**Visit note: beer-serving arm for bar carts**

The customer is a small maker of catering robots that sells through bar-equipment dealers. They want a six-axis robot arm that serves beer. It takes an empty cup from a dispenser, which drops it from above, holds and tilts it under the tap, and hands it over upright. Volume is 1,000 a year. They machine on three axes and assemble by hand.

**What it must do**
- Payload 2 kg in any attitude, since dealers will fit other tools too.
- Carry an upright cup 480 mm out from the turning axis, at 230 to 500 mm above the mounting plate.
- Serve stations spread over 280° round it, with a half turn in 1 s.
- Hold its position when power fails.
- If the control fails and an axis runs past its range at full speed and load, the arm must stop itself and stay fit for use.
- Weigh under 18 kg, so that two people can lift it in.
- IP30. It works indoors and is wiped down, never hosed.
- No cable or hose outside the arm, where guests can catch it.
- A dealer's fitter must be able to change any motor with hand tools.

**What it must fit**
- Cart: four M8 bolts on a 135 mm square round the turning axis, and two 6 mm dowels 144 mm apart, 49 mm ahead of it. The fixed part has 190 mm of width, 95 mm ahead of the axis and 190 mm behind, sockets included.
- Cup: half-litre plastic, 62 mm across the foot, widening 5° a side. It is handed over on a stand 70 mm across and 60 mm high.
- Tool face: ISO 9409-1-31.5-4-M5. Near it, a 9-way D-sub socket and four M5 air ports, fed by 4 mm hose.
- The customer's controller, in its own cabinet: six servo stages for 200 V motors, 320 W in all.

The designer's answer:

**From the cup back to the shoulder**

The cup widens 5° a side, so it can hang in a conical seat by its own weight. I weigh that against a two-finger gripper. A gripper of half a kilo would take a quarter of the payload, and it needs air and a way to know that it has closed. The plain fork wins. Its seat is 71 mm across at mid-thickness, under a funnel that opens to 78 mm, so a 62 mm foot may drop 8 mm off centre and still enter. The mouth is 66 mm wide, too narrow for a seated cup to slip out. To let go, the fork sinks until its top is less than 23 mm above the cup's foot, where the cup is under 66 mm, and draws back. The fork is 16 mm thick there, which leaves 7 mm under it. I mill it from black acetal, because a moulding with a 22 mm root would sink and warp.

The cup's centre is 94 mm beyond the flange and the flange 70 mm beyond the wrist centre, 164 mm together. With the shoulder 280 mm up, the worst corner (480 mm out, 500 mm high) puts the wrist 316 mm out and 220 mm above the shoulder, which is 385 mm away. Links that add up to just 385 mm would be dead straight there, and the wrist could no longer be steered outward. I take 210 mm for the upper arm, and 210 mm with a 75 mm offset for the forearm: 210 + 223 = 433 mm. The offset lets the forearm fold over the upper arm.

Stretched level, 2 kg in the fork loads J2 with 2 x 9.81 x 0.597 = 11.7 N m. The links add about 20 N m by my mass estimate, so J2 must hold 32 N m. J3 holds about 13.6 N m in the same way. J5 sees 2 x 9.81 x 0.164 = 3.2 N m plus the wrist's own small share, and J4 much the same with the wrist bent square.

**Six motors inside 320 W**

Two motors of 80 W, two of 50 W and two of 30 W make exactly 320 W. Each is a bought unit with an absolute encoder and a spring brake. Strain wave gears give the ratio in little length and without play.

- J1: 49/16 belt and 50:1. (0.255 x 49/16 - 0.36 of seal drag) x 50 = 21 N m rated, 63 N m peak.
- J2: 32/20 belt and 120:1. 0.255 x 1.6 x 120 x 0.7 = 34 N m against 32.
- J3: 32/30 belt and 120:1. 14.3 N m against 13.6.
- J4: 41/16 belt and 50:1. 6.6 N m.
- J5 and J6: 100:1, held to the 5 N m that the gear bears.

J2 and J3 have little to spare at full stretch. Larger motors would break the power limit.

A motor in line with the J2 gear would stick out about 147 mm from the arm's centre plane. I lay it across the arm instead and bring the drive back with a belt under a side cover, which ends at 88 mm. The J2 and J3 motors lie side by side in one barrel between the cheeks. J6 has no belt. Its motor sits in the wrist, because bevel gears through J5 would add play at the cup.

**Joints with a hole through them**

Nothing may hang outside, so every joint but the last must pass cables. J2 and J3 are held on both sides: a gear cartridge with a crossed roller bearing on the right, and a thin ball bearing on a hollow pivot with a 34 mm bore on the left. The two bearings are 49 mm apart. A one-sided joint would be narrower, but the harness would have to share the gear's side. J1 and J4 use sealed hollow units with bores of 21 and 19 mm, lined with acetal tubes so that the harness does not touch the spinning shaft.

The harness carries motor leads, encoder bus and earth to the links, and nine signal lines and four hoses from the rear of the base to a block on the forearm. At J1 it twists ±160° over 375 mm, which is 427° a metre, and at J4 over 285 mm, 561° a metre. I use loose fine strands there and a braid where it bends. The makers must still rate strands and hoses for that twist.

**A turn that runs away**

The stations need 280°, and J1 gives ±160°. Stretched out with 2 kg in the fork, I estimate 1.49 kg m² about J1. At 270°/s that is ½ x 1.49 x 4.71² = 16.5 J. The obvious stop is a fixed block with rubber pads. But contact at ±161° leaves 38°, or 37 mm of arc at 56 mm radius, and the turret's lug (22 mm) and the nose it meets (14 mm) use nearly all of it. So the nose is a steel slider that reaches up through a slot in the deck, and the rubber lies below. Each buffer is 40 x 16 x 20 mm = 12.8 cm³. At 1.3 J/cm³ it takes 16.6 J.

J2 and J3 have an 8 mm pin in a groove with small polyurethane buffers. These are meant to hold the drive's peak torque (70 / 0.042 = 1.7 kN on the J2 pin). Whether they bear the 1,700 / (8 x 10) = 21 MPa must be worked out, and they cannot take up a run at full speed, and the slim joints leave no stroke for larger ones. J4 has a rubber roller that meets a screw. J5 has no buffer and J6 no stop.

**Making 1,000 a year**

The six main links are hollow, with machined seats on several sides. Sand casting in A356 forms the closed rooms with cores. Die casting would need them open to sliding steel cores, and milling from solid would cut away most of the block. Walls are mostly 3.5 to 7 mm with 1.5° of draft, and the gear and bearing seats face square directions that a three-axis mill can reach. Covers are moulded ABS with 2 mm walls. The forearm cover fits both sides, so one mould serves. Thin plates are laser-cut steel, and gear housings, hubs and pivots are turned.

**Order of work and repair**

The J1 drive is built on its deck and lowered into the base. The turret is screwed on from below, and the stop follows through the base's floor, since it covers one driver hole. Then come the upper arm with its J2 cartridge, the elbow, forearm and wrist. The harness is threaded from the base upward. J1 is zeroed before its two notches are plugged, and the covers and the fork go on last. At J6 a shim must be picked to suit each bearing, which takes a careful fitter.

**Check against the brief**

- Payload 2 kg: not shown. J2 and J3 pass by under a tenth, on estimated masses and efficiency; these must be worked out part by part, then both joints tested warm.
- Reach: met. At 500 mm height the cup gets to 537 mm, and further lower down.
- Stations over 280°: met, 320°.
- Half turn in 1 s: met by calculation. 180/270 s plus 0.11 s of ramp at peak torque makes 0.78 s. A cup 480 mm out then feels 4.71² x 0.48 = 10.6 m/s² sideways, over 1 g, so a full one spills unless it is tilted or drawn in: that path is still to be planned.
- Holding without power: every axis has a brake. J2 asks 32/192 = 0.17 N m of its own, but the motor's specification names no brake torque yet, and must; to be tested.
- Runaway: missed as a whole. J1's buffer just takes the swinging arm on paper, with nothing left for the motor's rotor or its push, so by that sum it fails. It needs a larger buffer or a slower approach, and then a crash test. After a full-speed run into the J2 or J3 stop, pin and gears must be inspected, J4's small roller is to be tested, and J5 and J6 rely on the controller. A runaway arm can strike a guest anywhere in its range, so I release it only on a cart that keeps guests out of its reach while the drives are on, and with a monitor, independent of the motion control, that cuts the drives and sets the brakes early enough for every axis to stop within its range. The monitor must allow less speed toward the ends, so that J1 still serves its 280°; the braking angles and the half turn are to be tested with it at full speed and load.
- Mass: met. Adding up the links gives about 15.7 kg, a little over the 15.1 kg specified.
- IP30: met at the turret's rim and dome; the rest is to be tested. Left open, the J1 zeroing notches would make a gap under the rim, 4.5 mm high and 6 mm where they line up, which a 2.5 mm wire enters. So each notch has its own steel plug, set in silicone, since one across both would lock J1. Under the turret's 3 mm plug 1 + 3.5 - 3 = 1.5 mm stays open, and elsewhere 1 mm. Button screws close the four M4 accessory threads in the dome. There is no protection against water, so the tap's spray must be kept off.
- Nothing outside the arm: met with the fork. Another tool's leads from the forearm would run outside; the customer must be asked how to guard them.
- Motor change: met with hex keys, and cutters for the cable ties, but J1 is slow, as the arm must first come off the cart and be opened from below. Its notch plugs are cut free with a blade for zeroing, and set again in silicone. The J1 and J4 belts encircle the harness, so it must be unplugged and drawn back to change them. The brake leaves with the motor, so before that of J2, J3, J4 or J5 is loosened, the arm beyond that joint must be propped, or it drops on the fitter.
- Cart: met. The fixed part is 170 mm wide, 85 mm ahead and 163 mm behind, with bolts and dowels as given.
- Cup and stand: met but for letting go. The stem is down to 16 mm thick before it reaches the stand's edge. But midway in its 7 mm the fork's top meets the cup where it is 65.4 mm across, which leaves 0.3 mm a side for all errors. The mouth must be widened, short of the seat's 69.6 mm. How far a filling cup may be tilted before it lifts in its seat is to be tested.
- Tool face, socket and air ports: met, with four M5 on 31.5 mm, and the block 174 mm behind the face.
- Controller: met, 200 V and 320 W.

The model still lacks the cart that keeps guests out of reach and the independent monitor.

design.py (build123d, millimetres) builds the pieces and their assembly, and ends with product, the parts list, where each made piece names the folder of its shop programs. Its other words: bodies: what moves as one, the first standing still; joins: how the copies of a body hold; joints: a tree, each at 0 in the pose drawn; flexible: thin and springy; couples: gears, screws, belts and cables; order: each copy with the way it comes from, and how far; show: about six seconds of the product at work; stands: false if it is held, hung or bolted down; mounted: what a wall, door or bench holds; carries: the load of its use; yearly: how many are made in a year; spec: the ratings, loads, sizes and flows of such a product; drives: what moves each axis; tools: tool points with their payload; unit: two parts of one bought reducer or screw; harnesses: wires and cables with their ends, holds and runs, cut to length. Part 1 of 4:

FILE: design.py
"""Six-axis beer-serving arm with a passive cup fork. In each link x points forward, y to the robot's left and z up."""
import math
from contextlib import contextmanager
from functools import cache
from typing import NamedTuple

from build123d import *


# ---------------------------------------------------------------- axes
SHOULDER_Z, UPPER_ARM, ELBOW_OFFSET, FOREARM, FLANGE_X = 280, 210, 75, 210, 70
HEADING = -90  # the way the base is turned in the cart
POSE = {"J1": 60, "J2": 9, "J3": 121, "J4": 0, "J5": -79, "J6": 0}
RANGE = {"J1": (-160, 160), "J2": (-120, 120), "J3": (19, 160), "J4": (-160, 160), "J5": (-120, 120), "J6": (-360, 360)}
OVERRUN = {"J1": 1, "J2": 0.5, "J3": 0.5}  # degrees from a soft limit to its buffer
LEFT, RIGHT = 1, -1

# ---------------------------------------------------------------- shop standards
DRAFT, STOCK, CAST_WALL, RIM_WALL, CAST_FILLET = 1.5, 1.5, 4.5, 3.5, 2.5  # castings
COVER_WALL, WELL_D = 2, 9.5  # mouldings and their screw wells
SLIP, BOND, TUBE_FIT = 0.03, 0.03, 0.09  # off a pilot; room for retaining compound; on a pressed acetal tube
RING_FIT = 0.015  # a thin bearing is pressed into M7; its journal slides in and is bonded, so that no press force passes the balls
DOWEL_PLAY, DOWEL_SLOT = 0.05, 1  # in a spacer that dowels only pass; of the second dowel of a pair, along its slot
NIP, END_PLAY, SHIM = 0.1, 0.3, 0.5  # a clamped ring stands proud of its seat; of an input shaft; peeled to fit behind a thin bearing
BREAK, LEAD_IN = 0.3, 0.5  # chamfers of turned edges and of bored seats
PITCH = {2: 0.4, 2.5: 0.45, 3: 0.5, 4: 0.7, 5: 0.8, 6: 1}
CLEAR = {2.5: 2.9, 3: 3.4, 4: 4.5, 5: 5.5, 6: 6.6}
POINT, RUN_OUT = 140, 2  # drill point; pitches drilled beyond a blind thread
FLAT, SET_SCREW = 0.5, 3  # every hub has two set screws, and each bears on a flat of its shaft
GAUGE_PIN = 4  # J2 to J5 are zeroed with a pin through both links, J1 with a key in two notches, J6 with a gauge from the flange's pin to the neck's flats


def top(z, x=0, y=0):
    return Pos(x, y, z)


def under(z, x=0, y=0):
    return Pos(x, y, z) * Rot(180, 0, 0)


def front(x, y=0, z=0):
    return Location(Plane((x, y, z), (0, 1, 0), (1, 0, 0)))


def back(x, y=0, z=0):
    return Location(Plane((x, y, z), (0, 1, 0), (-1, 0, 0)))


def side(hand, y, x=0, z=0):
    return Location(Plane((x, hand * y, z), (1, 0, 0), (0, hand, 0)))


def ring(at, pcd, count, start=0):
    return [at * Rot(0, 0, start + 360 * k / count) * Pos(pcd / 2, 0) for k in range(count)]


def grid(at, dx, dy):
    return [at * Pos(x, y) for x in sorted({-dx / 2, dx / 2}) for y in sorted({-dy / 2, dy / 2})]


def lifted(places, height):
    return [at * Pos(0, 0, height) for at in places]


def set_screws(z, radius):
    """Two places at right angles, looking outward."""
    return [Rot(0, 0, turn) * front(radius, 0, z) for turn in (0, 90)]


# ---------------------------------------------------------------- machined features; z of each place points out of the metal
class Holes(NamedTuple):
    """Holes from their mouths down: kind is drill, tap or ream."""
    name: str
    at: list
    d: float
    depth: float
    kind: str = "drill"
    blind: bool = False

    @property
    def drill(self):
        return {"drill": self.d, "ream": round(self.d - 0.2, 1)}.get(self.kind) or self.d - PITCH[self.d]

    @property
    def drilled(self):
        return self.depth + self.blind * (RUN_OUT * PITCH[self.d] if self.kind == "tap" else 1)

    def shape(self):
        r, core = self.d / 2, self.drill / 2
        tip = self.drilled + core / math.tan(math.radians(POINT / 2))
        end = [(core, -self.depth), (core, -self.drilled), (0, -tip)] if self.blind else [(0, -self.depth)]
        return spun([(0, 0), (r, 0), (r, -self.depth), *end])


class Seat(NamedTuple):
    """A round recess from its floor up; a fit is bored to H7 and has a lead-in."""
    name: str
    at: list
    d: float
    height: float
    fit: bool = False

    def shape(self):
        r, h = self.d / 2, self.height
        return spun([(0, 0), (r, 0), *([(r, h - LEAD_IN), (r + LEAD_IN, h)] if self.fit else [(r, h)]), (0, h)])


class Pocket(NamedTuple):
    """A rectangular cut from its floor up; without a corner radius it faces all that lies in it."""
    name: str
    at: list
    length: float
    width: float
    height: float
    radius: float = 0

    def shape(self):
        with BuildPart() as cut:
            with BuildSketch():
                RectangleRounded(self.length, self.width, self.radius) if self.radius else Rectangle(self.length, self.width)
            extrude(amount=self.height)
        return cut.part


class Groove(NamedTuple):
    """A ring, or an arc with round ends that lies evenly about x, from its floor up."""
    name: str
    at: list
    radius: float
    width: float
    height: float
    sweep: float = 360

    def shape(self):
        with BuildPart() as cut:
            with BuildSketch():
                if self.sweep < 360:
                    SlotArc(Edge.make_circle(self.radius, start_angle=-self.sweep / 2, end_angle=self.sweep / 2), self.width)
                else:
                    Circle(self.radius + self.width / 2)
                    Circle(self.radius - self.width / 2, mode=Mode.SUBTRACT)
            extrude(amount=self.height)
        return cut.part


class Turned(NamedTuple):
    """A piece about z, outside and inside as z, diameter, z, diameter, ... z; every outer corner is chamfered."""
    outer: tuple
    inner: tuple = ()
    edge: float = BREAK
    mouth: float = 0  # the bore's chamfer, where it differs

    def contour(self, inside=False):
        steps = (self.inner or (self.outer[0], 0, self.outer[-1])) if inside else self.outer
        way, sizes, points, edge = -1 if inside else 1, steps[1::2], [], inside * self.mouth or self.edge
        for k, d in enumerate(sizes):
            for z, other, end in ((steps[2 * k], k - 1, 1), (steps[2 * k + 2], k + 1, -1)):
                sharp = d and (not 0 <= other < len(sizes) or way * (d - sizes[other]) > 2 * edge)
                points += [(d / 2 - way * edge, z), (d / 2, z + end * edge)][::end] if sharp else [(d / 2, z)]
        return points

    def shape(self):
        return spun(self.contour() + self.contour(True)[::-1])


def shaft_flats(d, length, *heights):
    return Pocket("flats", [at for z in heights for at in set_screws(z, d / 2 - FLAT)], d + 5, length, FLAT + 0.1, 1.6)


def dowel_seats(name, hole, slot, d, depth, blind=False):
    """A reamed hole locates, and a slot that points toward it clocks."""
    return [Holes(name + " hole", [hole], d, depth, "ream", blind), Pocket(name + " slot", [slot * top(-depth)], d + DOWEL_SLOT, d + SLIP, depth, 1.6)]


def machine(*features):
    """Cuts the features from the piece that is being built."""
    for feature in features:
        cutter = feature.shape()
        add([cutter.moved(at) for at in feature.at], mode=Mode.SUBTRACT)


# ---------------------------------------------------------------- plain bodies
def spun(points):
    with BuildPart() as body:
        with BuildSketch(Plane.XZ):
            Polygon(*points, align=None)
        revolve(axis=Axis.Z)
    return body.part


def block(x0, x1, y0, y1, z0, z1):
    return Solid.make_box(x1 - x0, abs(y1 - y0), z1 - z0, Plane((x0, min(y0, y1), z0)))


def rod(at, d, z0, z1, d1=None):
    """A cylinder, or a cone from d to d1, along z of a place."""
    plane = Plane(at * Pos(0, 0, z0))
    return Solid.make_cone(d / 2, d1 / 2, z1 - z0, plane) if d1 else Solid.make_cylinder(d / 2, z1 - z0, plane)


def drafted(points, half, radius=0):
    """An outline in x and z, drawn to both sides of the parting y = 0 with draft."""
    with BuildPart() as body:
        with BuildSketch(Plane.XZ) as shape:
            Polygon(*points, align=None)
            if radius:
                fillet(shape.vertices().filter_by(lambda v: v.Y > min(z for _, z in points) + 3 * radius), radius)
        extrude(amount=half, taper=DRAFT)
        mirror(about=Plane.XZ)
    return body.part


def wedge(x0, x1, z0, z1, half=100):
    return drafted([(x0, z0), (x1, z0), (x1, z1), (x0, z1)], half)


def slope(length):
    return length * math.tan(math.radians(DRAFT))


def outline(chain, inset=0.0, y=0.0):
    """Tangent arcs, anticlockwise in x and z: circles (x, z, radius) in turn with the radii that blend them; hollow ones are negative."""
    circles = []
    for k, item in enumerate(chain):
        if isinstance(item, tuple):
            circles.append((Vector(*item[:2]), item[2]))
            continue
        (xa, za, ra), (xb, zb, rb) = chain[k - 1], chain[(k + 1) % len(chain)]
        span, a, b = Vector(xb - xa, zb - za), item - ra, item - rb
        way, along = span.normalized(), (a * a - b * b + span.length ** 2) / (2 * span.length)
        aside = math.copysign(math.sqrt(a * a - along * along), a * b * item)
        circles.append((Vector(xa, za) + way * along + Vector(-way.Y, way.X) * aside, item))
    touch = [c + (d - c) * (r / (r - s)) for (c, r), (d, s) in zip(circles, circles[1:] + circles[:1])]
    arcs = []
    for k, (c, r) in enumerate(circles):
        a, b = (math.atan2((p - c).Y, (p - c).X) for p in (touch[k - 1], touch[k]))
        turn = (b - a) % math.tau if r > 0 else -((a - b) % math.tau)
        arcs.append(Edge.make_three_point_arc(*[(c.X + abs(r - inset) * math.cos(t), y, c.Y + abs(r - inset) * math.sin(t)) for t in (a, a + turn / 2, a + turn)]))
    return Wire(arcs)


def lofted(chain, *rows):
    """A smooth body across y through rows (y, inset) of one outline."""
    return Solid.make_loft([outline(chain, inset, y) for y, inset in rows])


def crowned(chain, half, crown, reach, inset=0):
    """An outline that falls by crown at half to each side, carried on to reach."""
    fall = inset + crown * (reach / half) ** 2
    return lofted(chain, (-reach, fall), (0, inset), (reach, fall))


def prism(chain, inset, y0, y1):
    return Solid.extrude(Face(outline(chain, inset, y0)), (0, y1 - y0, 0))


def edges_on(y):
    """The edges of the piece that is being built which lie in one plane across y."""
    return [e for e in edges() if all(abs(v.Y - y) < 0.001 for v in e.vertices())]


def oval_pad(at, length, width, depth, spread):
    with BuildPart() as pad:
        for z, grow in ((0, 0), (-depth, spread)):
            with BuildSketch(Plane(at).offset(z)):
                Ellipse(length / 2 + grow, width / 2 + grow)
        loft()
    return pad.part


# ---------------------------------------------------------------- bought drive units
class Servo(NamedTuple):
    """Round AC servo with brake and absolute encoder: its face on z = 0, the shaft along +z."""
    d: float
    length: float
    pilot: float
    pcd: float
    screw: float
    shaft: float
    shaft_l: float
    belt_z: float
    pulley_hub: float


class CupSet(NamedTuple):
    """Strain wave component set: the circular spline stands on z = 0, and the cup hangs below."""
    od: float
    width: float
    pcd: float
    count: int
    screw: float
    teeth_d: float
    low: float
    boss_d: float
    boss_t: float
    bore: float
    boss_pcd: float
    boss_screw: float
    hub_screw: float
    hub_d: float
    hub_l: float
    shaft: float
    dowel_pcd: float = 0

    @property
    def set_screw_z(self):
        return -CAM_GAP - self.hub_l / 2

    def screw_ring(self, at):
        return ring(at, self.boss_pcd, 6)

    def dowel_ring(self, at):
        return ring(at, self.dowel_pcd, 2, 90)


class HollowUnit(NamedTuple):
    """Sealed hollow strain wave unit: the flange seats on z = 0, the output looks up and the input down."""
    od: float
    flange: float
    pcd: float
    count: int
    body: float
    depth: float
    out_z: float
    low: float
    bore: float
    shaft: float
    out_d: float
    out_pcd: float
    out_count: int
    out_screw: float
    in_d: float
    in_pcd: float

    def output_ring(self, at):
        return ring(at, self.out_pcd, self.out_count, 180 / self.out_count)


class Belt(NamedTuple):
    """HTD 3M belt: the gear's pulley at the origin, the motor's on +x."""
    driven: int
    driver: int
    teeth: int
    width: float

    @property
    def radii(self):
        return self.driven * BELT_PITCH / math.tau, self.driver * BELT_PITCH / math.tau

    @property
    def centres(self):
        r1, r2 = self.radii
        free = self.teeth * BELT_PITCH - math.pi * (r1 + r2)
        return (free + math.sqrt(free ** 2 - 8 * (r1 - r2) ** 2)) / 4


SERVO_80 = Servo(d=38, length=92, pilot=22, pcd=30, screw=3, shaft=8, shaft_l=19, belt_z=15, pulley_hub=5)
SERVO_50 = SERVO_80._replace(length=82)
SERVO_30 = Servo(d=28, length=68, pilot=14, pcd=22, screw=2.5, shaft=5, shaft_l=14, belt_z=11, pulley_hub=4.4)
J4_SERVO = SERVO_50._replace(belt_z=11.5)  # the J3 motor, with its pulley set closer
ENCODER_CAP, PILOT_L = 12, 1.5
POWER_PLUG, ENCODER_PLUG = (14.4, 5.8), (14.2, 4.9)  # mouths for JST PA 6 and JST PH 6
CUP_17 = CupSet(od=60, width=6.5, pcd=54, count=12, screw=3, teeth_d=43.18, low=-21.4, boss_d=27.2, boss_t=3.6, bore=11, boss_pcd=19, boss_screw=5, hub_screw=3, hub_d=18.8, hub_l=4.6, shaft=8)
CUP_11 = CupSet(od=40, width=5, pcd=35, count=6, screw=2.5, teeth_d=27.94, low=-17.2, boss_d=17.8, boss_t=2.4, bore=7, boss_pcd=12.5, boss_screw=3, hub_screw=2, hub_d=12.5, hub_l=3.6, shaft=5, dowel_pcd=14)
CUP_DOWEL, CUP_DOWEL_DEPTH = 2, 3.7
UNIT_20 = HollowUnit(od=95, flange=8, pcd=84, count=12, body=74, depth=25.5, out_z=19, low=-31.5, bore=21, shaft=26, out_d=62, out_pcd=46, out_count=8, out_screw=4, in_d=34, in_pcd=27.5)
UNIT_17 = HollowUnit(od=84, flange=7, pcd=74, count=12, body=64, depth=28.5, out_z=20, low=-35.5, bore=19, shaft=24, out_d=54, out_pcd=40, out_count=12, out_screw=3, in_d=32, in_pcd=25.5)
OUTPUT_PILOT, CAM_GAP = 1.2, 0.3
BELT_PITCH, BELT_BACK, BELT_LAND, GROOVE_W, GROOVE_DEPTH = 3, 0.8, 0.38, 2, 1.3
BELT_1, BELT_2, BELT_3 = Belt(49, 16, 65, 6), Belt(32, 20, 81, 6), Belt(32, 30, 102, 6)
BELT_4, BELT_5 = Belt(41, 16, 51, 6), Belt(18, 18, 77, 4)
TAKE_UP, SPACER_L = 3, 1.5  # travel of a motor in its slots; the ring with which a gear's pulley shuts in the inner race of its bearing
ARM_ROLLER, FLANGE_ROLLER, THIN = (30, 55, 10, 42.1, 3.8), (25, 41, 8, 32.7, 3), (40, 52, 7)  # bearings: bore, outside, width, rollers' circle, roller
B688, B685, B695, B683 = (8, 16, 5), (5, 11, 5), (5, 13, 4), (3, 7, 3)
HUB_SEAL, FLANGE_SEAL, O_RING = (37, 47, 4), (40, 47, 4), (45, 1)

# ---------------------------------------------------------------- base
BASE_H, COLUMN_R, RIM_R, FLARE_Z, BAND_Z = 155, 79.5, 85, 112, 145
FOOT, FOOT_R, FOOT_H, PAD_H, PAD_FROM = 160, 10, 23.5, 15, 56
BOLT_SQUARE, DOWEL_X, DOWEL_SPAN = 135, 49, 144
ARCH_HALF, ARCH_H, SADDLE_HALF, SADDLE_H, PANEL_H = 35, 6, 42, 37.5, 31
BOX_END, BOX_HALF, BOX_LOW, BOX_HIGH, BOX_SLOPE = -140, 56, 7, 137, 9
BOX_MOUTH, BOX_FLOOR, FLOOR_HOLE = 43, 14.5, 120
SHEET, PLATE_T = 2, 3
REAR_HALF, REAR_LOW, FLAP = 53, 10, 50
FLAP_SEAT = Pos(BOX_END, 0, BOX_HIGH) * Rot(0, -BOX_SLOPE, 0)
BOTTOM_D, BOTTOM_Z = 142, 8.5
DECK_D, DECK_T, DECK_PCD = 150, 10, 136
DECK = top(BASE_H) * Rot(0, 0, -30)  # its x points to the J1 motor
BASE_DECK_TAPS = Holes("deck threads", ring(DECK * top(-DECK_T), DECK_PCD, 6, 30), 5, 9, "tap", True)
BASE_BOTTOM_TAPS = Holes("bottom plate threads", ring(under(BOTTOM_Z), 131, 4, 0), 4, BOX_FLOOR - BOTTOM_Z, "tap")
BASE_REAR_TAPS = Holes("rear cover threads", grid(back(BOX_END, 0, 61), 96, 82), 4, 8, "tap", True)
BASE_FLAP_TAPS = Holes("flap threads", grid(FLAP_SEAT * Pos(FLAP - 7, 0), 0, 96), 4, 8, "tap", True)
BASE_DOWELS = Holes("dowel holes", grid(under(0, DOWEL_X), 0, DOWEL_SPAN), 6, FOOT_H, "ream")
BOLT_PADS = Seat("bolt pads", grid(top(PAD_H), BOLT_SQUARE, BOLT_SQUARE), 19, 4)
TIE_MOUNT, TIE_MOUNT_SIZE, TIE_MOUNT_FLOOR = top(BOX_FLOOR, -55, -39), (16, 22, 9.5), 2.5
BASE_EARTHS = [back(BOX_END + 14, y, 23) for y in (-31, -12)]  # for the main socket's wire and for the arm's
J1_NOTCH_AT = Rot(0, 0, 154)
J1_NOTCH, J1_NOTCH_W, J1_NOTCH_H, BASE_NOTCH_H = J1_NOTCH_AT * Pos(RIM_R - 3, 0), 20, 3.5, 1.5
EARTH_POST, LOCK_WASHER, TAG_T = 10, (4.3, 8, 0.5), 0.8
BASE_CUTS = [
    Pocket("feet", [under(0)], FOOT + 4, FOOT + 4, 4),
    Seat("bottom plate recess", [under(BOTTOM_Z)], BOTTOM_D + 1, BOTTOM_Z),
    Holes("bolt holes", grid(under(0), BOLT_SQUARE, BOLT_SQUARE), 10, PAD_H + 3),
    BASE_DOWELS,
    Seat("top rim", [top(BASE_H)], 2 * RIM_R + 4, 4),
    Seat("deck seat", [top(BASE_H - DECK_T)], DECK_D, DECK_T, True),
    Pocket("zeroing notch", [J1_NOTCH * top(BASE_H - BASE_NOTCH_H)], 20, J1_NOTCH_W, BASE_NOTCH_H, 2.1),
    BASE_DECK_TAPS, BASE_BOTTOM_TAPS,
    Holes("tie mount thread", [TIE_MOUNT * under(BOTTOM_Z - BOX_FLOOR)], 4, BOX_FLOOR - BOTTOM_Z, "tap"),
    Pocket("rear face", [back(BOX_END, 0, 74)], 2 * BOX_HALF + 4, 144, 4),
    BASE_REAR_TAPS,
    Seat("earth faces", BASE_EARTHS, 18, STOCK), Holes("earth threads", BASE_EARTHS, 4, 8, "tap", True),
    Pocket("flap seat", [FLAP_SEAT * Pos(FLAP / 2 - 7, 0)], FLAP + 16, 2 * BOX_HALF + 24, 4, 10),
    BASE_FLAP_TAPS,
]
MAIN_SOCKET, SIGNAL_SOCKET = back(BOX_END - PLATE_T, -21, 56), back(BOX_END - PLATE_T, 25, 33)  # their places across the cover
MAIN_SHELL, SIGNAL_SHELL = (36, 50, 40), (15, 25, 18)  # cut-out, flange, screw square
MAIN_PINS, SIGNAL_PINS = 29, 9
SOCKET_BACK, AIR_INLET, HOSE_NIPPLE = 9, (8, 11, 11, 6, 6), (5, 3, 7, 3, 4)
AIR_INLETS = grid(back(BOX_END - PLATE_T, 25, 65), 20, 20)
BOARD_SIZE, BOARD_HOLES, BOARD_POST = (80, 32, 1.6), (72, 24), 9
BOARD_PLUGS = {"J1": (-24, -10), "J2": (-8, -10), "J3": (9, -10), "J4": (22, -10)}
BOARD = front(BOX_END + BOARD_POST, 0, 102)
BATTERY, BATTERY_SIZE, BATTERY_EARS = FLAP_SEAT * under(0, 20), (30, 54, 15), 64

# ---------------------------------------------------------------- J1 stop: the turret's lug pushes a slider round J1, into one of two buffers under the deck
J1_STOP = DECK.inverse() * top(BASE_H - DECK_T) * Rot(0, 0, 180)  # on the deck's underside, with x toward the rear
STOP_R, STOP_NOSE_W, STOP_NOSE_H, STOP_NOSE_IN = 56, 14, 11.5, 48.5  # the nose is so wide at that radius, and stands so high over the deck
STOP_FLANK = 180 - RANGE["J1"][1] - OVERRUN["J1"]  # at this angle the nose's flanks lie flat on the lug's
STOP_LUG_HALF = STOP_R * math.sin(math.radians(STOP_FLANK)) - STOP_NOSE_W / 2
SLIDER_R, SLIDER_PLAY, SLIDER_FILLET, SLIDER_SLOT = 60, 0.5, 1, 42  # the ends of the deck's slot catch the nose before a buffer is crushed
GUIDE_R, GUIDE_T, GUIDE_SWEEP = 40, 5, 100  # the slider's curved bar keeps it upright between the deck and the housing's floor
J1_BUFFER_L, J1_BUFFER_W, J1_BUFFER_H, J1_BUFFER_R, J1_BUFFER_NIP, J1_BUFFER_BULGE = 40, 16, 20, 51, 0.5, 2.5
STOP_BOX_R, STOP_BOX_FROM, STOP_BOX_W, STOP_BOX_H, STOP_BOX_DEPTH, STOP_BOX_CORNER = 70, 10, 100, 31, 26, 4.1
J1_BUFFERS = [Rot(0, 0, hand * STOP_FLANK) * top(-STOP_BOX_DEPTH, J1_BUFFER_R, hand * ((J1_BUFFER_L - J1_BUFFER_NIP) / 2 - STOP_LUG_HALF)) * Rot(0, 0, hand * 90) for hand in (LEFT, RIGHT)]
STOP_BOX_SCREWS = Holes("screw holes", grid(top(0, 25), 0, 84), CLEAR[6], STOP_BOX_H)
STOP_DOWELS, STOP_DOWEL_D, STOP_DOWEL_L = grid(top(0, 16) * Rot(0, 0, 90), 90, 0), 5, 16
STOP_BOX_CUTS = [
    Groove("slider way", [top(-STOP_BOX_DEPTH)], (GUIDE_R + SLIDER_R) / 2 + SLIDER_PLAY, SLIDER_R - GUIDE_R, STOP_BOX_DEPTH, 78),
    Groove("guide way", [top(-STOP_BOX_DEPTH)], GUIDE_R - GUIDE_T / 2 + SLIDER_PLAY, 2 * GUIDE_T, STOP_BOX_DEPTH, 160),
    Pocket("buffer rooms", J1_BUFFERS, J1_BUFFER_L - J1_BUFFER_NIP, J1_BUFFER_W + 2 * J1_BUFFER_BULGE, STOP_BOX_DEPTH, STOP_BOX_CORNER),
    Pocket("notch for the base's lug", [top(-16, DECK_PCD / 2)], 28, 20, 16, STOP_BOX_CORNER),
    STOP_BOX_SCREWS, *dowel_seats("dowel", *STOP_DOWELS, STOP_DOWEL_D, STOP_DOWEL_L - DECK_T + 1, True),
]

# ---------------------------------------------------------------- J1 drive
POST_L = 35
J1_POSTS = grid(under(-DECK_T, 40), 0, 60)
J1_MOTOR = top(-DECK_T - POST_L - PLATE_T, BELT_1.centres)
ADAPTER_Z, ADAPTER_T, ADAPTER_SIZE, ADAPTER_SCREWS = BASE_H + UNIT_20.out_z, 6, (102, 76), (88, 60)
ADAPTER_R, TUBE_1_D, TUBE_4_D, COLLAR_D, COLLAR_T = 8, 20, 18, 29, 2
DECK_BODY = Turned((-DECK_T, DECK_D - 0.1, 0), (-DECK_T, UNIT_20.body, 0), LEAD_IN)
DECK_UNIT_TAPS = Holes("gear unit threads", ring(top(0), UNIT_20.pcd, UNIT_20.count, 15), 3, DECK_T, "tap")
DECK_SINKS = Seat("counterbores", ring(top(-5.5), DECK_PCD, 6, 30), 9.5, 5.5)
DECK_DOWELS = Holes("stop housing dowel holes", [J1_STOP * at for at in lifted(STOP_DOWELS, DECK_T)], STOP_DOWEL_D, DECK_T, "ream")
DECK_CUTS = [DECK_UNIT_TAPS, Holes("screw holes", ring(top(0), DECK_PCD, 6, 30), CLEAR[5], DECK_T), DECK_SINKS,
             Holes("driver holes", grid(top(0), *ADAPTER_SCREWS[::-1]), 9, DECK_T),
             Holes("post threads", [at * under(-DECK_T) for at in J1_POSTS], 4, DECK_T, "tap"),
             Holes("stop housing threads", [J1_STOP * at for at in lifted(STOP_BOX_SCREWS.at, DECK_T)], 6, DECK_T, "tap"), DECK_DOWELS,
             Groove("stop slot", [J1_STOP * top(-0.5)], (STOP_NOSE_IN + SLIDER_R) / 2, SLIDER_R - STOP_NOSE_IN + 2 * SLIDER_PLAY, DECK_T + 0.5, SLIDER_SLOT)]
SADDLE_AT, SADDLE_SIZE = Rot(0, 0, -45) * top(ADAPTER_T, -38), (14, 76, 9)  # from the screw to the upright, height, width
ADAPTER_DOWELS = Holes("dowel holes", grid(top(ADAPTER_T), ADAPTER_SCREWS[0], 0), 4, ADAPTER_T + OUTPUT_PILOT, "ream")
ADAPTER_OUTPUT = Holes("output screw holes", UNIT_20.output_ring(top(ADAPTER_T)), CLEAR[4], ADAPTER_T)
ADAPTER_CUTS = [ADAPTER_DOWELS, ADAPTER_OUTPUT, Holes("tube seat", [top(ADAPTER_T)], TUBE_1_D, ADAPTER_T, "ream"),
                Holes("turret screw holes", grid(top(ADAPTER_T), *ADAPTER_SCREWS), CLEAR[4], ADAPTER_T + OUTPUT_PILOT),
                Holes("saddle thread", [SADDLE_AT], 4, ADAPTER_T + OUTPUT_PILOT, "tap"),
                Seat("output pilot", [under(0)], UNIT_20.out_d, OUTPUT_PILOT, True), Seat("collar recess", [under(COLLAR_T)], COLLAR_D + 0.4, COLLAR_T)]
PULLEY_WEB, PULLEY_PILOT = 6, 2


def cable_tube(d, bore, reach, wall, lip):
    """It lines a hollow input shaft; its collar is shut in between the gear's output and the wall whose far face is z = 0."""
    return Turned((-reach, d - 0.2, -wall, COLLAR_D, COLLAR_T - 0.1 - wall, d + TUBE_FIT, lip), (-reach, bore, lip), 0.2)


J1_TUBE = cable_tube(TUBE_1_D, 18, 68, ADAPTER_T, 2)

# ---------------------------------------------------------------- J2 and J3 gear cartridge: z points out of the right cheek
LINK_HALF, CHEEK_IN, CHEEK_PAD, CHEEK_RIM = 39.5, 41.5, 47, 59.5  # 2 mm between cast faces that pass each other
GEAR_Y, GEAR_D, GEAR_FLANGE, GEAR_PCD, RETAINER_PCD = 44.5, 65, 77, 71, 60
GEAR_SEAT, GEAR_TOP, ROLLER_Z = CHEEK_PAD - GEAR_Y, 8, -26.5
GEAR_END = ROLLER_Z - ARM_ROLLER[2]
HUB_PILOT, HUB_PCD, WEB = 2, 21, 2.5
WEB_RELIEF = 1.5  # the cored floor stays 2.5 mm from the retainer's screw heads
HUB_END = GEAR_END - HUB_PILOT + NIP
WASHER_Z = CUP_17.low + CUP_17.boss_t
WASHER_TOP, LID_TOP, INPUT_Z = WASHER_Z + 7, 10, 7.5
GEAR_HOUSING = Turned((GEAR_END + NIP, GEAR_D - SLIP, GEAR_SEAT, GEAR_FLANGE, GEAR_TOP),
                      (GEAR_END + NIP, ARM_ROLLER[1], ROLLER_Z, HUB_SEAL[1], ROLLER_Z + 4.5, 45, 0, CUP_17.od, GEAR_TOP))
GEAR_FLANGE_HOLES = Holes("flange holes", ring(top(GEAR_TOP), GEAR_PCD, 8, 22.5), CLEAR[3], GEAR_TOP - GEAR_SEAT)
GEAR_SPLINE_TAPS = Holes("spline threads", ring(top(0), CUP_17.pcd, CUP_17.count), 3, 7, "tap", True)
GEAR_RETAINER_TAPS = Holes("retainer threads", ring(under(GEAR_END + NIP), RETAINER_PCD, 8), 2.5, 7, "tap", True)
HUB_GUIDE = ARM_ROLLER[0] - 2 * SLIP  # the hub's end leads it onto the dowels, which locate it
OUTPUT_HUB = Turned((HUB_END, HUB_GUIDE, GEAR_END, ARM_ROLLER[0], ROLLER_Z, HUB_SEAL[0], CUP_17.low, CUP_17.bore - SLIP, CUP_17.low + 1.7))
HUB_CUP_TAPS = Holes("cup threads", ring(top(CUP_17.low), CUP_17.boss_pcd, 6), CUP_17.boss_screw, 6.5, "tap", True)
HUB_LINK_TAPS = Holes("link threads", ring(under(HUB_END), HUB_PCD, 6, 30), 4, 8.5, "tap", True)
HUB_DOWELS = Holes("dowel holes", ring(under(HUB_END), HUB_PCD, 2), 4, 5, "ream", True)
CUP_WASHER = Turned((WASHER_Z - 1.5, CUP_17.bore - SLIP, WASHER_Z, 27, WASHER_TOP), (WASHER_Z - 1.5, 8, WASHER_TOP - B685[2], B685[1] + BOND, WASHER_TOP))
CUP_WASHER_HOLES = Holes("screw holes", ring(top(WASHER_TOP), CUP_17.boss_pcd, 6), CLEAR[CUP_17.boss_screw], WASHER_TOP - WASHER_Z)
INPUT_SHAFT = Turned((WASHER_TOP - B685[2], B685[0], WASHER_TOP + END_PLAY, 6.5, -8, CUP_17.shaft, CUP_17.width - CAM_GAP, 10, INPUT_Z, B688[0], 21.5))
INPUT_FLATS = shaft_flats(CUP_17.shaft, 5, CUP_17.set_screw_z, GEAR_SEAT + SERVO_80.belt_z)
INPUT_COVER = Turned((CUP_17.width, CUP_17.od - SLIP, LID_TOP, 22, 13.5), (CUP_17.width, B688[1] + BOND, INPUT_Z + B688[2], 13.5, 13.5))
INPUT_COVER_HOLES = Holes("screw holes", ring(under(CUP_17.width), CUP_17.pcd, CUP_17.count), CLEAR[3], LID_TOP - CUP_17.width)
INPUT_COVER_GROOVE = Groove("O-ring groove", [under(CUP_17.width + 0.8)], sum(O_RING) / 2, 1.5, 0.8)
PIVOT_D, PIVOT_FLANGE, PIVOT_PCD, PIVOT_T, PIVOT_BORE = 44, 62, 54, 2.7, 34
PIVOT_NECK = LINK_HALF - CHEEK_PAD
PIVOT = Turned((PIVOT_NECK - THIN[2], THIN[0] - BOND, PIVOT_NECK + SHIM, PIVOT_D - SLIP, 0, PIVOT_FLANGE, PIVOT_T), (PIVOT_NECK - THIN[2], PIVOT_BORE, PIVOT_T), LEAD_IN, 1.5)
PIVOT_HOLES = Holes("flange holes", ring(top(PIVOT_T), PIVOT_PCD, 6, 30), CLEAR[3], PIVOT_T)
PIVOT_JACKS = Holes("jacking threads", ring(top(PIVOT_T), PIVOT_PCD, 2, 120), 3, PIVOT_T, "tap")
PIN_R, PIN_WAY, GAUGE_R = {"J2": 42, "J3": 32.5}, {"J2": -90, "J3": -70}, {"J2": 42, "J3": 35, "J5": 31}  # the zeroing pin lies opposite the stop pin
PIN_D, PIN_L, PIN_BOSS, PIN_FIT = 8, 30, 15, 0.02
STOP_W, STOP_DEPTH, STOP_FLOOR = 9, 11, 3
BUFFER_L, BUFFER_FOOT, BUFFER_FIT = 7, 6.5, 0.3  # from its foot to the middle of the pin that it cups
PIVOT_NOTCH = Seat("notch", [top(-0.3, PIN_R["J3"])], PIN_BOSS + 5, PIVOT_T + 0.3)


def buffer_angle(joint):
    return 2 * math.degrees(math.asin(BUFFER_L / 2 / PIN_R[joint]))


def stop_groove(z, joint, middle=0):
    """The arc in which a cheek's stop pin runs, with room for a buffer at each end."""
    sweep = RANGE[joint][1] - RANGE[joint][0] + 2 * (OVERRUN[joint] + buffer_angle(joint))
    return Groove("stop groove", [side(LEFT, LINK_HALF - STOP_DEPTH, 0, z) * Rot(0, 0, PIN_WAY[joint] + middle)], PIN_R[joint], STOP_W, STOP_DEPTH, sweep)


def buffer_places(groove, joint):
    """On the floor at each end, with x toward the pin."""
    return [groove.at[0] * Rot(0, 0, end * groove.sweep / 2) * Pos(groove.radius, 0) * Rot(0, 0, -end * (90 + buffer_angle(joint) / 2)) for end in (1, -1)]


def gauge_place(y, z, joint):
    return side(LEFT, y, 0, z) * Rot(0, 0, PIN_WAY[joint]) * Pos(-GAUGE_R[joint], 0)


def stop_cuts(groove, joint):
    return [groove, Holes("buffer holes", buffer_places(groove, joint), BUFFER_FOOT, STOP_FLOOR),
            Holes("zeroing hole", [gauge_place(LINK_HALF, groove.at[0].position.Z, joint)], GAUGE_PIN, 5, "ream", True)]


def link_cuts(z):
    """What turret and elbow housing have for the cartridge on the right and the thin bearing on the left."""
    nose = GEAR_Y + GEAR_END
    return [Seat("hub face", [side(RIGHT, nose, 0, z)], 42, STOCK),
            Seat("hub pilot", [side(RIGHT, nose - HUB_PILOT, 0, z)], ARM_ROLLER[0], HUB_PILOT, True),
            Holes("hub screw holes", ring(side(RIGHT, nose - HUB_PILOT, 0, z), HUB_PCD, 6, 30), CLEAR[4], nose - HUB_PILOT + WEB + STOCK),
            *dowel_seats("hub dowel", *ring(side(RIGHT, nose - HUB_PILOT, 0, z), HUB_PCD, 2), HUB_DOWELS.d, nose - HUB_PILOT + WEB + STOCK),
            Seat("cable way", [side(LEFT, LINK_HALF - 11, 0, z)], THIN[1] - 3, 11),
            Seat("bearing seat", [side(LEFT, LINK_HALF - THIN[2], 0, z)], THIN[1] - RING_FIT, THIN[2], True),
            Seat("screw face", [side(LEFT, WEB, 0, z)], 31, STOCK)]


# ---------------------------------------------------------------- turret
TURRET_LOW, HEAD_R, DOME_Z, DOME_R, DOME_BLEND, TURRET_CROWN = 156, 54, 97, 109.5, 8.5, 2
WAIST = [(0, SHOULDER_Z, HEAD_R), -45, (-110, 235, -75), 15, (0, 1129, 1000), 15, (110, 235, -75), -45]
SLEEVE_D, SLEEVE_BORE = 76, 69  # round the cartridge
TURRET_SEAT = ADAPTER_Z + ADAPTER_T
TURRET_PADS = [Pos(0, 0, DOME_Z) * Rot(-hand * 39.5, 0, 0) * top(DOME_R + 0.8) for hand in (LEFT, RIGHT)]
TURRET_TAPS = Holes("adapter threads", grid(under(TURRET_SEAT), *ADAPTER_SCREWS), 4, 8.5, "tap", True)
ZERO_FACE = side(LEFT, 82, 0, 165)
ZERO_TAPS = Holes("zeroing threads", grid(ZERO_FACE, 10, 0), 3, 8, "tap")
VENT_TAP = Holes("vent thread", [front(HEAD_R - 2, 0, SHOULDER_Z)], 4, 7, "tap")
TURRET_STOP = stop_groove(SHOULDER_Z, "J2")
TURRET_EARTH = side(LEFT, WEB, 0, SHOULDER_Z)  # reached through the hollow pivot
TURRET_CUTS = [
    Seat("skirt", [under(TURRET_LOW)], 2 * RIM_R + 4, 4),
    Pocket("adapter seat", [under(TURRET_SEAT)], ADAPTER_SIZE[0] + 2, ADAPTER_SIZE[1] + 2, 8, 9),
    TURRET_TAPS,
    *dowel_seats("adapter dowel", *ring(under(TURRET_SEAT), ADAPTER_SCREWS[0], 2), ADAPTER_DOWELS.d, 6.5, True),
    Pocket("zeroing notch", [J1_NOTCH * under(TURRET_LOW + J1_NOTCH_H)], 20, J1_NOTCH_W, J1_NOTCH_H, 2.1),
    *link_cuts(SHOULDER_Z), *stop_cuts(TURRET_STOP, "J2"),
    Holes("earth thread", [TURRET_EARTH], 4, WEB + GEAR_Y + GEAR_END - HUB_PILOT, "tap"),
    Pocket("zeroing face", [ZERO_FACE], 21, 10, 4, 4.9), ZERO_TAPS,
    Seat("vent face", VENT_TAP.at, 9, 2.5), VENT_TAP,
]
TURRET_PAD_TAPS = Holes("accessory threads", [at for pad in TURRET_PADS for at in grid(pad, 15, 0)], 4, 7, "tap")

# ---------------------------------------------------------------- upper arm, about J2
ARM = [(0, 0, 55), 1900, (0, UPPER_ARM, 43), -30, (-1536, 160, -1500), -30]
ARM_FACE = [(0, 0, 47), 1900, (0, UPPER_ARM, 38), -35, (-1536, 160, -1505), -35]
ARM_FACE_Y, ARM_LEAN, ARM_EDGE_R = 85, 3.7, 4
ARM_SCREWS = [(43, 42, 78), (-30, 42, 78), (35, 176, 69), (-26, 176, 69)]  # x, z, and y of the head's seat
J2_MOTOR_WAY, J3_MOTOR_WAY = 98, -78  # from each axis to its motor: the motors slide past each other as the belts are tightened
J2_BELT_AT = side(RIGHT, CHEEK_PAD) * Rot(0, 0, J2_MOTOR_WAY)
J3_BELT_AT = side(RIGHT, CHEEK_PAD, 0, UPPER_ARM) * Rot(0, 0, J3_MOTOR_WAY)
J2_MOTOR, J3_MOTOR = J2_BELT_AT * Pos(BELT_2.centres, 0), J3_BELT_AT * Pos(BELT_3.centres, 0)
BARREL_R, BARREL_WALL = 25, 3.5
BARREL = [(J2_MOTOR.position.X, J2_MOTOR.position.Z, BARREL_R), 90, (J3_MOTOR.position.X, J3_MOTOR.position.Z, BARREL_R), 90]
ARM_PLATE_SLOTS, ARM_PLATE_TAIL = grid(Pos(-25, 0), 0, 24), 33
ARM_BOSS_Y = 53
ARM_CLIPS, ARM_EARTH = [side(LEFT, CHEEK_RIM, 12, 56), side(LEFT, ARM_BOSS_Y, 22, 138)], side(LEFT, ARM_BOSS_Y, -18, 150)
ARM_AXES = (0, UPPER_ARM)
ARM_PIVOT_AT = {joint: side(LEFT, CHEEK_PAD, 0, z) * Rot(0, 0, PIN_WAY[joint]) for joint, z in zip(PIN_R, ARM_AXES)}  # x points to the stop pin
ARM_PLATE_TAPS = Holes("motor plate threads", [motor * at for motor in (J2_MOTOR, J3_MOTOR) for at in ARM_PLATE_SLOTS], 4, CHEEK_PAD - CHEEK_IN, "tap")
ARM_PINS = Holes("stop pin holes", [at * top(CHEEK_RIM - CHEEK_PAD, PIN_R[joint]) for joint, at in ARM_PIVOT_AT.items()], PIN_D - PIN_FIT, CHEEK_RIM - CHEEK_IN, "ream")
ARM_PIVOTS = Seat("pivot bores", [side(LEFT, CHEEK_IN, 0, z) for z in ARM_AXES], PIVOT_D, CHEEK_PAD - CHEEK_IN, True)
ARM_CUTS = [
    Pocket("rim", [side(hand, CHEEK_RIM, 0, 99) for hand in (LEFT, RIGHT)], 116, 314, STOCK),
    Seat("cartridge pads", [side(RIGHT, CHEEK_PAD, 0, z) for z in ARM_AXES], GEAR_FLANGE + 0.6, CHEEK_RIM - CHEEK_PAD),
    Seat("J2 pivot pad", [ARM_PIVOT_AT["J2"]], PIVOT_FLANGE + 2, CHEEK_RIM - CHEEK_PAD),
    Seat("J3 pivot pad", [ARM_PIVOT_AT["J3"]], 2 * PIN_R["J3"] - PIN_BOSS - 0.6, STOCK),
    Groove("J3 pivot pad, round the pin's boss", [ARM_PIVOT_AT["J3"] * Rot(0, 0, 180)], PIVOT_FLANGE / 2 - 5, 12, STOCK, 312.6),
    Pocket("motor pads", [motor * Pos(-8, 0) for motor in (J2_MOTOR, J3_MOTOR)], 56, SERVO_80.d - 1, 3, 6),
    Seat("cartridge bores", [side(RIGHT, CHEEK_IN, 0, z) for z in ARM_AXES], GEAR_D, CHEEK_PAD - CHEEK_IN, True),
    ARM_PIVOTS,
    Holes("cartridge threads", [at for z in ARM_AXES for at in ring(side(RIGHT, CHEEK_PAD, 0, z), GEAR_PCD, 8, 22.5)], 3, CHEEK_PAD - CHEEK_IN, "tap"),
    Holes("pivot threads", [at for axis in ARM_PIVOT_AT.values() for at in ring(axis, PIVOT_PCD, 6, 30)], 3, CHEEK_PAD - CHEEK_IN, "tap"),
    Holes("cover threads", [side(hand, CHEEK_RIM, x, z) for hand in (LEFT, RIGHT) for x, z, _ in ARM_SCREWS], 4, 8, "tap", True),
    Seat("boss faces", [ARM_CLIPS[1], ARM_EARTH], 16, STOCK), Holes("clip and earth threads", [*ARM_CLIPS, ARM_EARTH], 4, 8, "tap", True),
    Holes("zeroing holes", [gauge_place(CHEEK_PAD + STOCK, z, joint) for joint, z in zip(PIN_R, ARM_AXES)], GAUGE_PIN, CHEEK_PAD + STOCK - CHEEK_IN, "ream"),
    ARM_PLATE_TAPS, ARM_PINS,
]

# ---------------------------------------------------------------- elbow housing, about J3
TAIL, TAIL_R, NOSE_R, BEAM_R = 101, 36.5, 41.5, 1450
BEAM_HALF, BEAM_CROWN, COVER_H, COVER_R, TAPER_R = 47, 3, 9, 14, 570
SEAM, SEAM_GAP = 86.5, 1.5
ELBOW_BEAM = [(FOREARM, ELBOW_OFFSET, NOSE_R), BEAM_R, (TAIL_R - TAIL, ELBOW_OFFSET, TAIL_R), BEAM_R]
LUG = [(0, 0, 39.5), -150, (60, 44, 12), 900, (-31, 49, 11), -30]
SCALLOP_X, SCALLOP_TOP, SCALLOP_R = 4, 45.5, 150
ELBOW_SCREWS = [(69, ELBOW_OFFSET + 23), (69, ELBOW_OFFSET - 23), (-83, ELBOW_OFFSET)]
ELBOW_PAD = top(ELBOW_OFFSET + 46.5, 60) * Rot(0, 0, 90)
J4_SEAT, BULKHEAD, J4_MOTOR_WAY = 54.5, 5, 163
J4_UNIT = front(J4_SEAT, 0, ELBOW_OFFSET)
J4_BELT_AT = J4_UNIT * Pos(0, 0, UNIT_17.low - 2 - J4_SERVO.belt_z) * Rot(0, 0, J4_MOTOR_WAY)
J4_MOTOR = front(*(J4_BELT_AT * Pos(BELT_4.centres, 0)).position)
BRACKET_Y, BRACKET_X = 48, 40
BRACKET_TAPS = Holes("bracket threads", grid(side(RIGHT, BRACKET_Y, BRACKET_X, J4_MOTOR.position.Z), 0, 13), 3, 8, "tap")
ELBOW_UNIT_TAPS = Holes("gear unit threads", ring(J4_UNIT, UNIT_17.pcd, UNIT_17.count), 3, BULKHEAD, "tap")
ELBOW_STOP = stop_groove(0, "J3", 90 - sum(RANGE["J3"]) / 2)
J4_STOP_X, J4_STOP_Z, J4_STOP_R, J4_ROLLER = 80, 12, 36.2, (5.1, 11, 11)  # a roller on the forearm meets a cross screw 7 degrees past each limit
J4_STOP_TAP = Holes("J4 stop thread", [side(LEFT, BEAM_HALF - 0.5, J4_STOP_X, ELBOW_OFFSET + J4_STOP_Z)], 5, 7.5, "tap")
ELBOW_STRUT, STRUT_W, STRUT_T = side(LEFT, 37, -4, ELBOW_OFFSET) * Rot(0, 0, -115), 9, 7  # the harness is tied along it; its x runs up to the roof
ELBOW_EARTH = ELBOW_STRUT * Pos(27, 0)


def rim_y(x):
    """Half the width of the elbow casting, which draws in behind J3."""
    return BEAM_HALF - TAPER_R + math.sqrt(TAPER_R ** 2 - min(x, 0) ** 2)


ELBOW_CUTS = [
    *link_cuts(0), *stop_cuts(ELBOW_STOP, "J3"),
    Seat("earth face", [ELBOW_EARTH], 14, STOCK), Holes("earth thread", [ELBOW_EARTH], 4, STRUT_T, "tap"),
    Seat("J4 stop face", J4_STOP_TAP.at, 9.5, 0.5), J4_STOP_TAP,
    Holes("J4 zeroing hole", [side(RIGHT, BEAM_HALF, J4_STOP_X, ELBOW_OFFSET)], GAUGE_PIN, 5, "ream"),
    Pocket("bracket pad", [side(RIGHT, BRACKET_Y, BRACKET_X - 3, J4_MOTOR.position.Z)], 30, 30, STOCK, 3), BRACKET_TAPS,
    Holes("cover threads", [side(hand, rim_y(x) + 0.5, x, z) for hand in (LEFT, RIGHT) for x, z in ELBOW_SCREWS], 4, 8.5, "tap", True),
    Pocket("seam", [front(SEAM, 0, ELBOW_OFFSET)], 100, 100, 4),
    Seat("gear unit room", [J4_UNIT], UNIT_17.od + 0.6, SEAM - J4_SEAT),
    Seat("gear unit bore", [J4_UNIT * top(-BULKHEAD)], UNIT_17.body, BULKHEAD, True),
    ELBOW_UNIT_TAPS,
    Pocket("accessory pad", [ELBOW_PAD], 46, 20, 3), Holes("accessory threads", grid(ELBOW_PAD, 26, 0), 4, 7.5, "tap"),
]

# ---------------------------------------------------------------- forearm, about the wrist centre
FORE_BEAM = [(0, 0, NOSE_R), BEAM_R, (TAIL_R - TAIL - FOREARM, 0, TAIL_R), BEAM_R]
FORE_END, FORK_ROOT, FORK_R = SEAM + SEAM_GAP - FOREARM, -65, 27
WRIST_HALF, FORK_IN, FORK_PAD = 31.5, 33.5, 39  # 2 mm between cast faces that pass each other
FORE_SCREWS = [(-24, 34.5), (-24, -34.5), (-116, 0)]
NECK_X, NECK_D, NECK_WALL, ACCESS_D = J4_SEAT + UNIT_17.out_z - FOREARM, 60, 6, 47
PLUG_SEAT = Seat("plug seat", [front(FORK_ROOT - 3)], ACCESS_D + 2, 12)
NECK_FLOOR, BUSH_BORE = front(NECK_X + NECK_WALL), 12
J4_TUBE = cable_tube(TUBE_4_D, 16, 72, NECK_WALL, 0)
J5_BELT_AT = side(RIGHT, FORK_PAD) * Rot(0, 0, 194)
J5_MOTOR = J5_BELT_AT * Pos(BELT_5.centres, 0)

J5_PLATE_SLOTS, J5_PLATE_TAIL = grid(Pos(0, -21), 14, 0), 27
BLOCK_SIZE, BLOCK_R, BLOCK_EAR = (36, 36, 6.5), 3, (6, 31, 2)
D_SUB_FLANGE, D_SUB_SHELL, D_SUB_BACK, D_SUB_SCREWS = (30.8, 12.5, 0.8), (16.3, 7.9, 6), (19.2, 10.7, 4.5), 25  # D-sub 9, IEC 60807-3
BLOCK = top(43.5, -103.5, 18.5)
BLOCK_PORTS = grid(top(BLOCK_SIZE[2], 0, 6), 10, 10)
TOOL_SOCKET = top(0, 0, -10)
BLOCK_SCREWS = grid(TOOL_SOCKET, D_SUB_SCREWS, 0) + grid(top(0, 0, 6), D_SUB_SCREWS + 2, 0)
BLOCK_SINKS = Seat("counterbores", lifted(BLOCK_SCREWS, 3.5), 5, 3)
BLOCK_CUTS = [Pocket("ear", [top(BLOCK_EAR[2], BLOCK_SIZE[0] / 2 + 6)], 12, BLOCK_SIZE[1] + 10, BLOCK_SIZE[2] - BLOCK_EAR[2], 4.1),
              Pocket("corner beside the ear", [under(BLOCK_EAR[2] + 0.5, BLOCK_SIZE[0] / 2 + 6, BLOCK_EAR[1] - BLOCK_SIZE[1] / 2 + 5)], 12, 10, BLOCK_EAR[2] + 0.5, 1.6),
              Pocket("socket flange recess", [TOOL_SOCKET * under(D_SUB_FLANGE[2])], D_SUB_FLANGE[0] + 0.4, D_SUB_FLANGE[1] + 0.4, D_SUB_FLANGE[2], 1.6),
              Pocket("socket window", [TOOL_SOCKET], D_SUB_SHELL[0] + 2, D_SUB_SHELL[1] + 2, BLOCK_SIZE[2], 2.1),
              Holes("air ports", BLOCK_PORTS, 5, BLOCK_SIZE[2], "tap"), Holes("screw holes", lifted(BLOCK_SCREWS, BLOCK_SIZE[2]), CLEAR[2.5], BLOCK_SIZE[2]), BLOCK_SINKS]
FORE_CLIP, FORE_EARTH = side(LEFT, FORK_PAD, -44, 9), side(LEFT, 44, -46, -20)
FORE_ROLLER = back(FORE_END, -math.sqrt(J4_STOP_R ** 2 - J4_STOP_Z ** 2), -J4_STOP_Z)
TERMINATOR, TERMINATOR_SIZE = side(LEFT, -FORK_IN, -82, 12), (10, 5, 4)
J5_PLATE_TAPS = Holes("motor plate threads", [J5_MOTOR * at for at in J5_PLATE_SLOTS], 3, FORK_PAD - FORK_IN, "tap")
FORE_PIVOTS = Seat("pivot bore", [side(hand, FORK_IN) for hand in (LEFT, RIGHT)], PIVOT_D, FORK_PAD - FORK_IN, True)
FORE_CUTS = [
    Pocket("rim", [side(hand, BEAM_HALF, -42) for hand in (LEFT, RIGHT)], 172, 96, STOCK),
    Seat("flange pad", [side(hand, FORK_PAD) for hand in (LEFT, RIGHT)], PIVOT_FLANGE + 2, STOCK),
    FORE_PIVOTS,
    Holes("pivot threads", ring(side(LEFT, FORK_PAD), PIVOT_PCD, 6, 30) + ring(side(RIGHT, FORK_PAD), PIVOT_PCD, 6), 3, FORK_PAD - FORK_IN, "tap"),
    Seat("J5 zeroing face", [side(LEFT, FORK_PAD, GAUGE_R["J5"])], 6, 3), Holes("J5 zeroing hole", [side(LEFT, FORK_PAD, GAUGE_R["J5"])], GAUGE_PIN, FORK_PAD - FORK_IN, "ream"),
    Seat("earth face", [FORE_EARTH], 14, STOCK), Holes("earth thread", [FORE_EARTH], 4, 8, "tap", True),
    Holes("cover threads", [side(hand, BEAM_HALF, x, z) for hand in (LEFT, RIGHT) for x, z in FORE_SCREWS], 4, 8, "tap", True),
    Pocket("motor pad", [J5_MOTOR * Pos(0, -7.5)], 33, 41, STOCK, 5), J5_PLATE_TAPS,
    Pocket("clip face", [FORE_CLIP * Pos(0, 4)], 13, 22, STOCK, 5), Holes("clip thread", [FORE_CLIP], 4, 8, "tap"),
    Seat("neck end", [back(NECK_X - OUTPUT_PILOT)], NECK_D + 8, 4),
    Groove("seam", [back(FORE_END)], NECK_D / 2 + 22, 44, FORE_END - NECK_X + OUTPUT_PILOT),
    Holes("roller thread", [FORE_ROLLER], 5, 10.5, "tap", True),
    Holes("J4 zeroing hole", [side(RIGHT, NECK_D / 2, J4_STOP_X - FOREARM)], GAUGE_PIN, 3.5, "ream", True),
    Seat("output pilot", [back(NECK_X)], UNIT_17.out_d, OUTPUT_PILOT, True),
    Holes("output screw holes", UNIT_17.output_ring(back(NECK_X)), CLEAR[3], NECK_WALL),
    Holes("tube seat", [back(NECK_X)], TUBE_4_D, NECK_WALL, "ream"),
    Seat("collar recess", [back(NECK_X + COLLAR_T)], COLLAR_D + 0.4, COLLAR_T),
    Seat("driver way", [NECK_FLOOR], ACCESS_D, 74), PLUG_SEAT,
    Pocket("block pad", [BLOCK * Pos(BLOCK_EAR[0] / 2 - 4, 4)], BLOCK_SIZE[0] + BLOCK_EAR[0] + 9, BLOCK_SIZE[1] + 9, 3, 3),
    Pocket("block window", [BLOCK * top(-7)], D_SUB_BACK[0] + 0.6, 33, 7, 3.1),
    Holes("block threads", [BLOCK * at for at in BLOCK_SCREWS], 2.5, 7, "tap", True),
]

# ---------------------------------------------------------------- J5 gear: z points out of the right cheek
J5_GEAR_Y = FORK_PAD + PIVOT_T - CUP_11.width
CARRIER_T = PIVOT_T + 1
J5_CARRIER = Turned((*PIVOT.outer[:2], PIVOT_NECK, *PIVOT.outer[3:-1], CARRIER_T), (PIVOT.outer[0], 30, PIVOT_T - CUP_11.width, CUP_11.od, CARRIER_T))
J5_CARRIER_HOLES = Holes("flange holes", ring(top(CARRIER_T), PIVOT_PCD, 6), CLEAR[3], CARRIER_T)
J5_CARRIER_JACKS = Holes("jacking threads", ring(top(CARRIER_T), PIVOT_PCD, 2, 30), 3, CARRIER_T, "tap")
J5_SPLINE_TAPS = Holes("spline threads", ring(top(PIVOT_T - CUP_11.width), CUP_11.pcd, CUP_11.count), 2.5, 6, "tap", True)
SMALL_WASHER_Z, SMALL_WASHER_D = CUP_11.low + CUP_11.boss_t, 18.5
J5_WASHER_TOP, J5_INPUT_Z, J5_LID_TOP = SMALL_WASHER_Z + 4.6, 5.3, 7
J5_WASHER = Turned((CUP_11.low - 2, CUP_11.bore - SLIP, SMALL_WASHER_Z, SMALL_WASHER_D, J5_WASHER_TOP), (CUP_11.low - 2, 5, J5_WASHER_TOP - B683[2], B683[1] + BOND, J5_WASHER_TOP), 0.2)
J5_WASHER_HOLES = Holes("screw holes", CUP_11.screw_ring(top(J5_WASHER_TOP)), CLEAR[CUP_11.boss_screw], J5_WASHER_TOP - SMALL_WASHER_Z)
J5_SHAFT = Turned((J5_WASHER_TOP - B683[2], B683[0], J5_WASHER_TOP + END_PLAY, 4, -8, CUP_11.shaft, CUP_11.width - CAM_GAP, 7, J5_INPUT_Z, B695[0], 16), edge=0.2)
J5_FLATS = shaft_flats(CUP_11.shaft, 4, CUP_11.set_screw_z, FORK_PAD - J5_GEAR_Y + SERVO_30.belt_z)
J5_COVER = Turned((CUP_11.width, CUP_11.od - SLIP, J5_LID_TOP, 18, 10.1), (CUP_11.width, B695[1] + BOND, J5_INPUT_Z + B695[2], 11, 10.1), 0.2)
J5_COVER_HOLES = Holes("screw holes", ring(under(CUP_11.width), CUP_11.pcd, CUP_11.count), CLEAR[2.5], J5_LID_TOP - CUP_11.width)

# ---------------------------------------------------------------- wrist and J6; turned pieces have their z along the wrist's x
WRIST_R, WRIST_NECK, RING_D, RING_X, CAP_X, CAP_D, CAP_END = 39, 64.5, 65, 47, 56, 54, 64
NECK_FLAT = 29
WRIST_BOSS, WRIST_BACK, MOTOR_BORE = 60, -30, 31
WRIST_COVER_ROWS = [(-0.3, WRIST_HALF, 38.5, 3), (-15, 30.8, 36.3, 5), (-30, 30, 32.5, 8), (-42, 27.6, 28, 11), (-50, 23, 22.5, 12), (-53, 18, 17.5, 11)]  # x, half width, half height, corner
WRIST_FIN = (-62, 3, 6, 16)  # tip, middle in y, width, height
WRIST_TOP_SCREW, WRIST_CHANNEL = back(1, -26, 35), (52, 7, 8)  # a screw at the cover's rim, and the length, width and fall of the channel that leads to it
FLANGE_D, FLANGE_PCD, FLANGE_RECESS, FLANGE_RECESS_L = 40, 31.5, 20, 6  # ISO 9409-1-31.5-4-M5
J6_TUBE_D, J6_PCD, J6_ROLLER_X, J6_DISC_T, J6_ADAPTER_T = 44, 55, 47, 2, 4.5
J6_ROLLER_END = J6_ROLLER_X + FLANGE_ROLLER[2]
J6_SEAT = J6_ROLLER_X - J6_DISC_T + CUP_11.low
J6_MOTOR_X = J6_SEAT - CUP_11.width - J6_ADAPTER_T
J6_HOUSING = Turned((21, J6_TUBE_D - SLIP, RING_X, RING_D, CAP_X - NIP), (21, CUP_11.od, J6_SEAT, 30, 43, 36, J6_ROLLER_X, FLANGE_ROLLER[1], CAP_X - NIP))
J6_SPLINE_TAPS = Holes("spline threads", ring(under(J6_SEAT), CUP_11.pcd, CUP_11.count), 2.5, 7.5, "tap", True)
J6_RING_HOLES = Holes("screw holes", ring(top(CAP_X), J6_PCD, 8, 22.5), CLEAR[3], CAP_X - RING_X)
J6_CAP = Turned((J6_ROLLER_END, FLANGE_ROLLER[1] - SLIP, CAP_X, RING_D, CAP_X + 3.5, CAP_D, CAP_END), (J6_ROLLER_END, 35, CAP_X + 2, 42, CAP_END - FLANGE_SEAL[2], FLANGE_SEAL[1], CAP_END))
J6_CAP_SINKS = Seat("screw scallops", lifted(J6_RING_HOLES.at, 3), 6, CAP_END - CAP_X - 3)
J6_CAP_CUTS = [J6_CAP_SINKS, Holes("screw holes", J6_CAP_SINKS.at, CLEAR[3], 3)]
J6_ADAPTER = Turned((0, CUP_11.od - SLIP, J6_ADAPTER_T), (0, SERVO_30.pilot, J6_ADAPTER_T))
J6_ADAPTER_SINKS = Seat("counterbores", ring(top(2), SERVO_30.pcd, 4, 45), 5, J6_ADAPTER_T - 2)
J6_ADAPTER_CUTS = [Holes("screw holes", ring(top(J6_ADAPTER_T), CUP_11.pcd, CUP_11.count) + lifted(J6_ADAPTER_SINKS.at, J6_ADAPTER_SINKS.height), CLEAR[2.5], J6_ADAPTER_T), J6_ADAPTER_SINKS]
